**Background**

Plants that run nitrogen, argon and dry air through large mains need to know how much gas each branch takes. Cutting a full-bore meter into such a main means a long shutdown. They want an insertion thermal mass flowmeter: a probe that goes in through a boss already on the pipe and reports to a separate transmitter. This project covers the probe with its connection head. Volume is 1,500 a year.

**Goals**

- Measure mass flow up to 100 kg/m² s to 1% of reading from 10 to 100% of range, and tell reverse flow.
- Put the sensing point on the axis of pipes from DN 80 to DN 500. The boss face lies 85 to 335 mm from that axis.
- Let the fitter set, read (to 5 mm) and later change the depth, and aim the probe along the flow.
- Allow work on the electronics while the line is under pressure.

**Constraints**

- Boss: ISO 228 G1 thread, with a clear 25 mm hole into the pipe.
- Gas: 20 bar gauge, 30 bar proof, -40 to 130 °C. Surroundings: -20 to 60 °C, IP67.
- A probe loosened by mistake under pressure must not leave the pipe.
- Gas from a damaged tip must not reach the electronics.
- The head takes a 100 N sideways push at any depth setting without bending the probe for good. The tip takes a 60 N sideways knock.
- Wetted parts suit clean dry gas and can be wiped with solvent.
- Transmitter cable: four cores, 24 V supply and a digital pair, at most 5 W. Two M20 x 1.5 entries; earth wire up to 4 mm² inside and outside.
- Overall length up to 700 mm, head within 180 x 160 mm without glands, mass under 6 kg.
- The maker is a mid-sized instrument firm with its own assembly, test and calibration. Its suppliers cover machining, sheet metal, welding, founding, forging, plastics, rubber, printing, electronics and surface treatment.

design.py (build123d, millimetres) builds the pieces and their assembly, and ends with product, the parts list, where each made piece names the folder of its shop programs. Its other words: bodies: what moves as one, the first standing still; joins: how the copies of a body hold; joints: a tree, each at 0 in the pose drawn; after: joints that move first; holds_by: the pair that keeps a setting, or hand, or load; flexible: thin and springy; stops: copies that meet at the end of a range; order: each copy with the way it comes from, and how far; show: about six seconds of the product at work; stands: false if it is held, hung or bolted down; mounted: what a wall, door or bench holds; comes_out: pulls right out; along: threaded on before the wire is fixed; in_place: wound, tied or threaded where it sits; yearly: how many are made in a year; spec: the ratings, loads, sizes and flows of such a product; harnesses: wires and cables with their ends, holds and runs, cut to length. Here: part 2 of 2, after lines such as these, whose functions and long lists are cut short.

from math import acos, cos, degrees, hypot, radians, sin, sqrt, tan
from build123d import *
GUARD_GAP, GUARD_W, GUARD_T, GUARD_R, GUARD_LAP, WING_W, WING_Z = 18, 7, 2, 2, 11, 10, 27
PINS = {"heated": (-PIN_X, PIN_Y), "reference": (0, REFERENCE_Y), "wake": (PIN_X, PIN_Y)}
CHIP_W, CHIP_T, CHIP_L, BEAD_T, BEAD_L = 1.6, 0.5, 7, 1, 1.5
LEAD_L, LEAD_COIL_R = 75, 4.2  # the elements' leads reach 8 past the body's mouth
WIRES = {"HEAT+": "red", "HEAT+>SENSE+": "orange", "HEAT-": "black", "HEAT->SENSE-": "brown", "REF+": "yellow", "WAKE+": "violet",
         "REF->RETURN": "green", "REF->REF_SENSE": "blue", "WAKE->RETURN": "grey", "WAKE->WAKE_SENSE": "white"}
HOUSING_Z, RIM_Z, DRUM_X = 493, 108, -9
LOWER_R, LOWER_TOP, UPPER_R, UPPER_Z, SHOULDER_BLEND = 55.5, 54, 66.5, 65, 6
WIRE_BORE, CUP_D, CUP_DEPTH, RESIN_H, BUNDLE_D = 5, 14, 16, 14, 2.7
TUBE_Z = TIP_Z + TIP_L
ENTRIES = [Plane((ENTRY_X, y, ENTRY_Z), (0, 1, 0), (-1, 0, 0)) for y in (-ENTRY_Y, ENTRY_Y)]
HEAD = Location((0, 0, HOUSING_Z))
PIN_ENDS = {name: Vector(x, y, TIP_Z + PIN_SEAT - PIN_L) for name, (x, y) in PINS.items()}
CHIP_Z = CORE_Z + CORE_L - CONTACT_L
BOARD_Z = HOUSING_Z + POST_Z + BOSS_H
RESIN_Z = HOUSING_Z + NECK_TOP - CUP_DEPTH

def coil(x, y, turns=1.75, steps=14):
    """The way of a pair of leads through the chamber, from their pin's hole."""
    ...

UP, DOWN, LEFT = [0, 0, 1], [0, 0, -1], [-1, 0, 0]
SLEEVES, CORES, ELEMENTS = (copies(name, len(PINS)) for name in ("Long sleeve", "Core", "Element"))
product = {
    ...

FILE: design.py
    "harnesses": [  # the transmitter's cable is wired to the sensor board's J1 on site, through a gland in place of a plug
        # Leads and probe wires are soldered to the junction board outside the body; as it goes down, the leads coil up in the wet gel
        *[{"name": f"Leads of the {name} element", "after": "Junction board-1",
           "ends": {"chip": {"on": f"Element-{k}", "by": "lead", "at": list(end + (0, 0, CHIP_Z + CHIP_L)), "out": UP, "row": [1, 0, 0], "pitch": 0.7},
                    "pads": {"board": "Junction board-1", "ref": f"J{k + 1}", "out": DOWN}},
           "runs": [["chip", LEAD_L, *coil(*PINS[name]), "pads"]],
           "wires": [[net + pole, f"chip.{pin}", f"pads.{pin}", "AWG32 PTFE white", amps] for pin, pole in ((1, "+"), (2, "-"))]}
          for k, ((name, end), net, amps) in enumerate(zip(PIN_ENDS.items(), ("HEAT", "REF", "WAKE"), (0.1, 0.001, 0.001)), 1)],
        {"name": "Probe", "after": "Junction board-1",
         "ends": {"tip": {"board": "Junction board-1", "ref": "J1", "out": UP},
                  "head": {"board": "Sensor board-1", "ref": "J2", "fitted_in_place": True, "after": "Board screw-1"}},
         "holds": {"braid end": {"at": [0, 0, HOUSING_Z], "along": UP},
                   "resin": {"by": "Feedthrough-1", "at": [0, 0, RESIN_Z + RESIN_H / 2], "along": UP, "after": "Feedthrough-1"}},
         "runs": [{"via": ["tip", 430, "braid end"], "cover": "white braid"},  # of glass fibre, against the heat of the tube's welds
                  ["braid end", 18, "resin", 80, [0, 0, BOARD_Z], [0, 0, BOARD_Z + 25], "head"]],
         "wires": [[net, f"tip.{pin}", f"head.{pin}", f"AWG30 PTFE {colour}", 0.1 if net in ("HEAT+", "HEAT-") else 0.001]
                   for pin, (net, colour) in enumerate(WIRES.items(), 1)]},
    ],
    "show": [
        {"move": {"nut": 360}, "seconds": 1},
        {"move": {"probe.slide": 120, "probe.turn": 45}, "seconds": 1.3},
        {"move": {"probe.slide": -90}, "seconds": 1.7},
        {"move": {"probe.turn": 0}, "seconds": 1},
        {"move": {"nut": 0}, "seconds": 1},
    ],
    "stands": False,
    "mounted": ["Fitting body-1"],
    "spec": {
        "size": [153, 137, 624], "grams": 5000, "volts": 24, "watts": 4, "ip": 67, "bar": 20,
        "range_c": [-40, 130],  # of the gas; the housing is for -20 to 60
        "mates": [["Fitting body-1", "G1"], *[["Housing-1", "M20x1.5", list(entry.origin + HEAD.position), LEFT] for entry in ENTRIES]],
        "wetted": ["Fitting body-1", "Ferrule-1", "Insertion tube-1", "Sensor body-1", "Guard-1", *SLEEVES],
        "meets": ["N2", "Ar", "dry air"],
        "loads": [{"in": "Fitting body-1", "bar": 20}, {"on": "Insertion tube-1", "newtons": 570, "way": UP, "at": [0, 0, TUBE_Z]},
                  {"on": "Housing-1", "newtons": 100, "way": [0, 1, 0], "at": [DRUM_X, -UPPER_R, HOUSING_Z + UPPER_Z]},
                  {"on": "Guard-1", "newtons": 60, "way": [0, 1, 0], "at": [0, -GUARD_GAP / 2 - GUARD_T, GUARD_R + GUARD_T]}],
    },
}
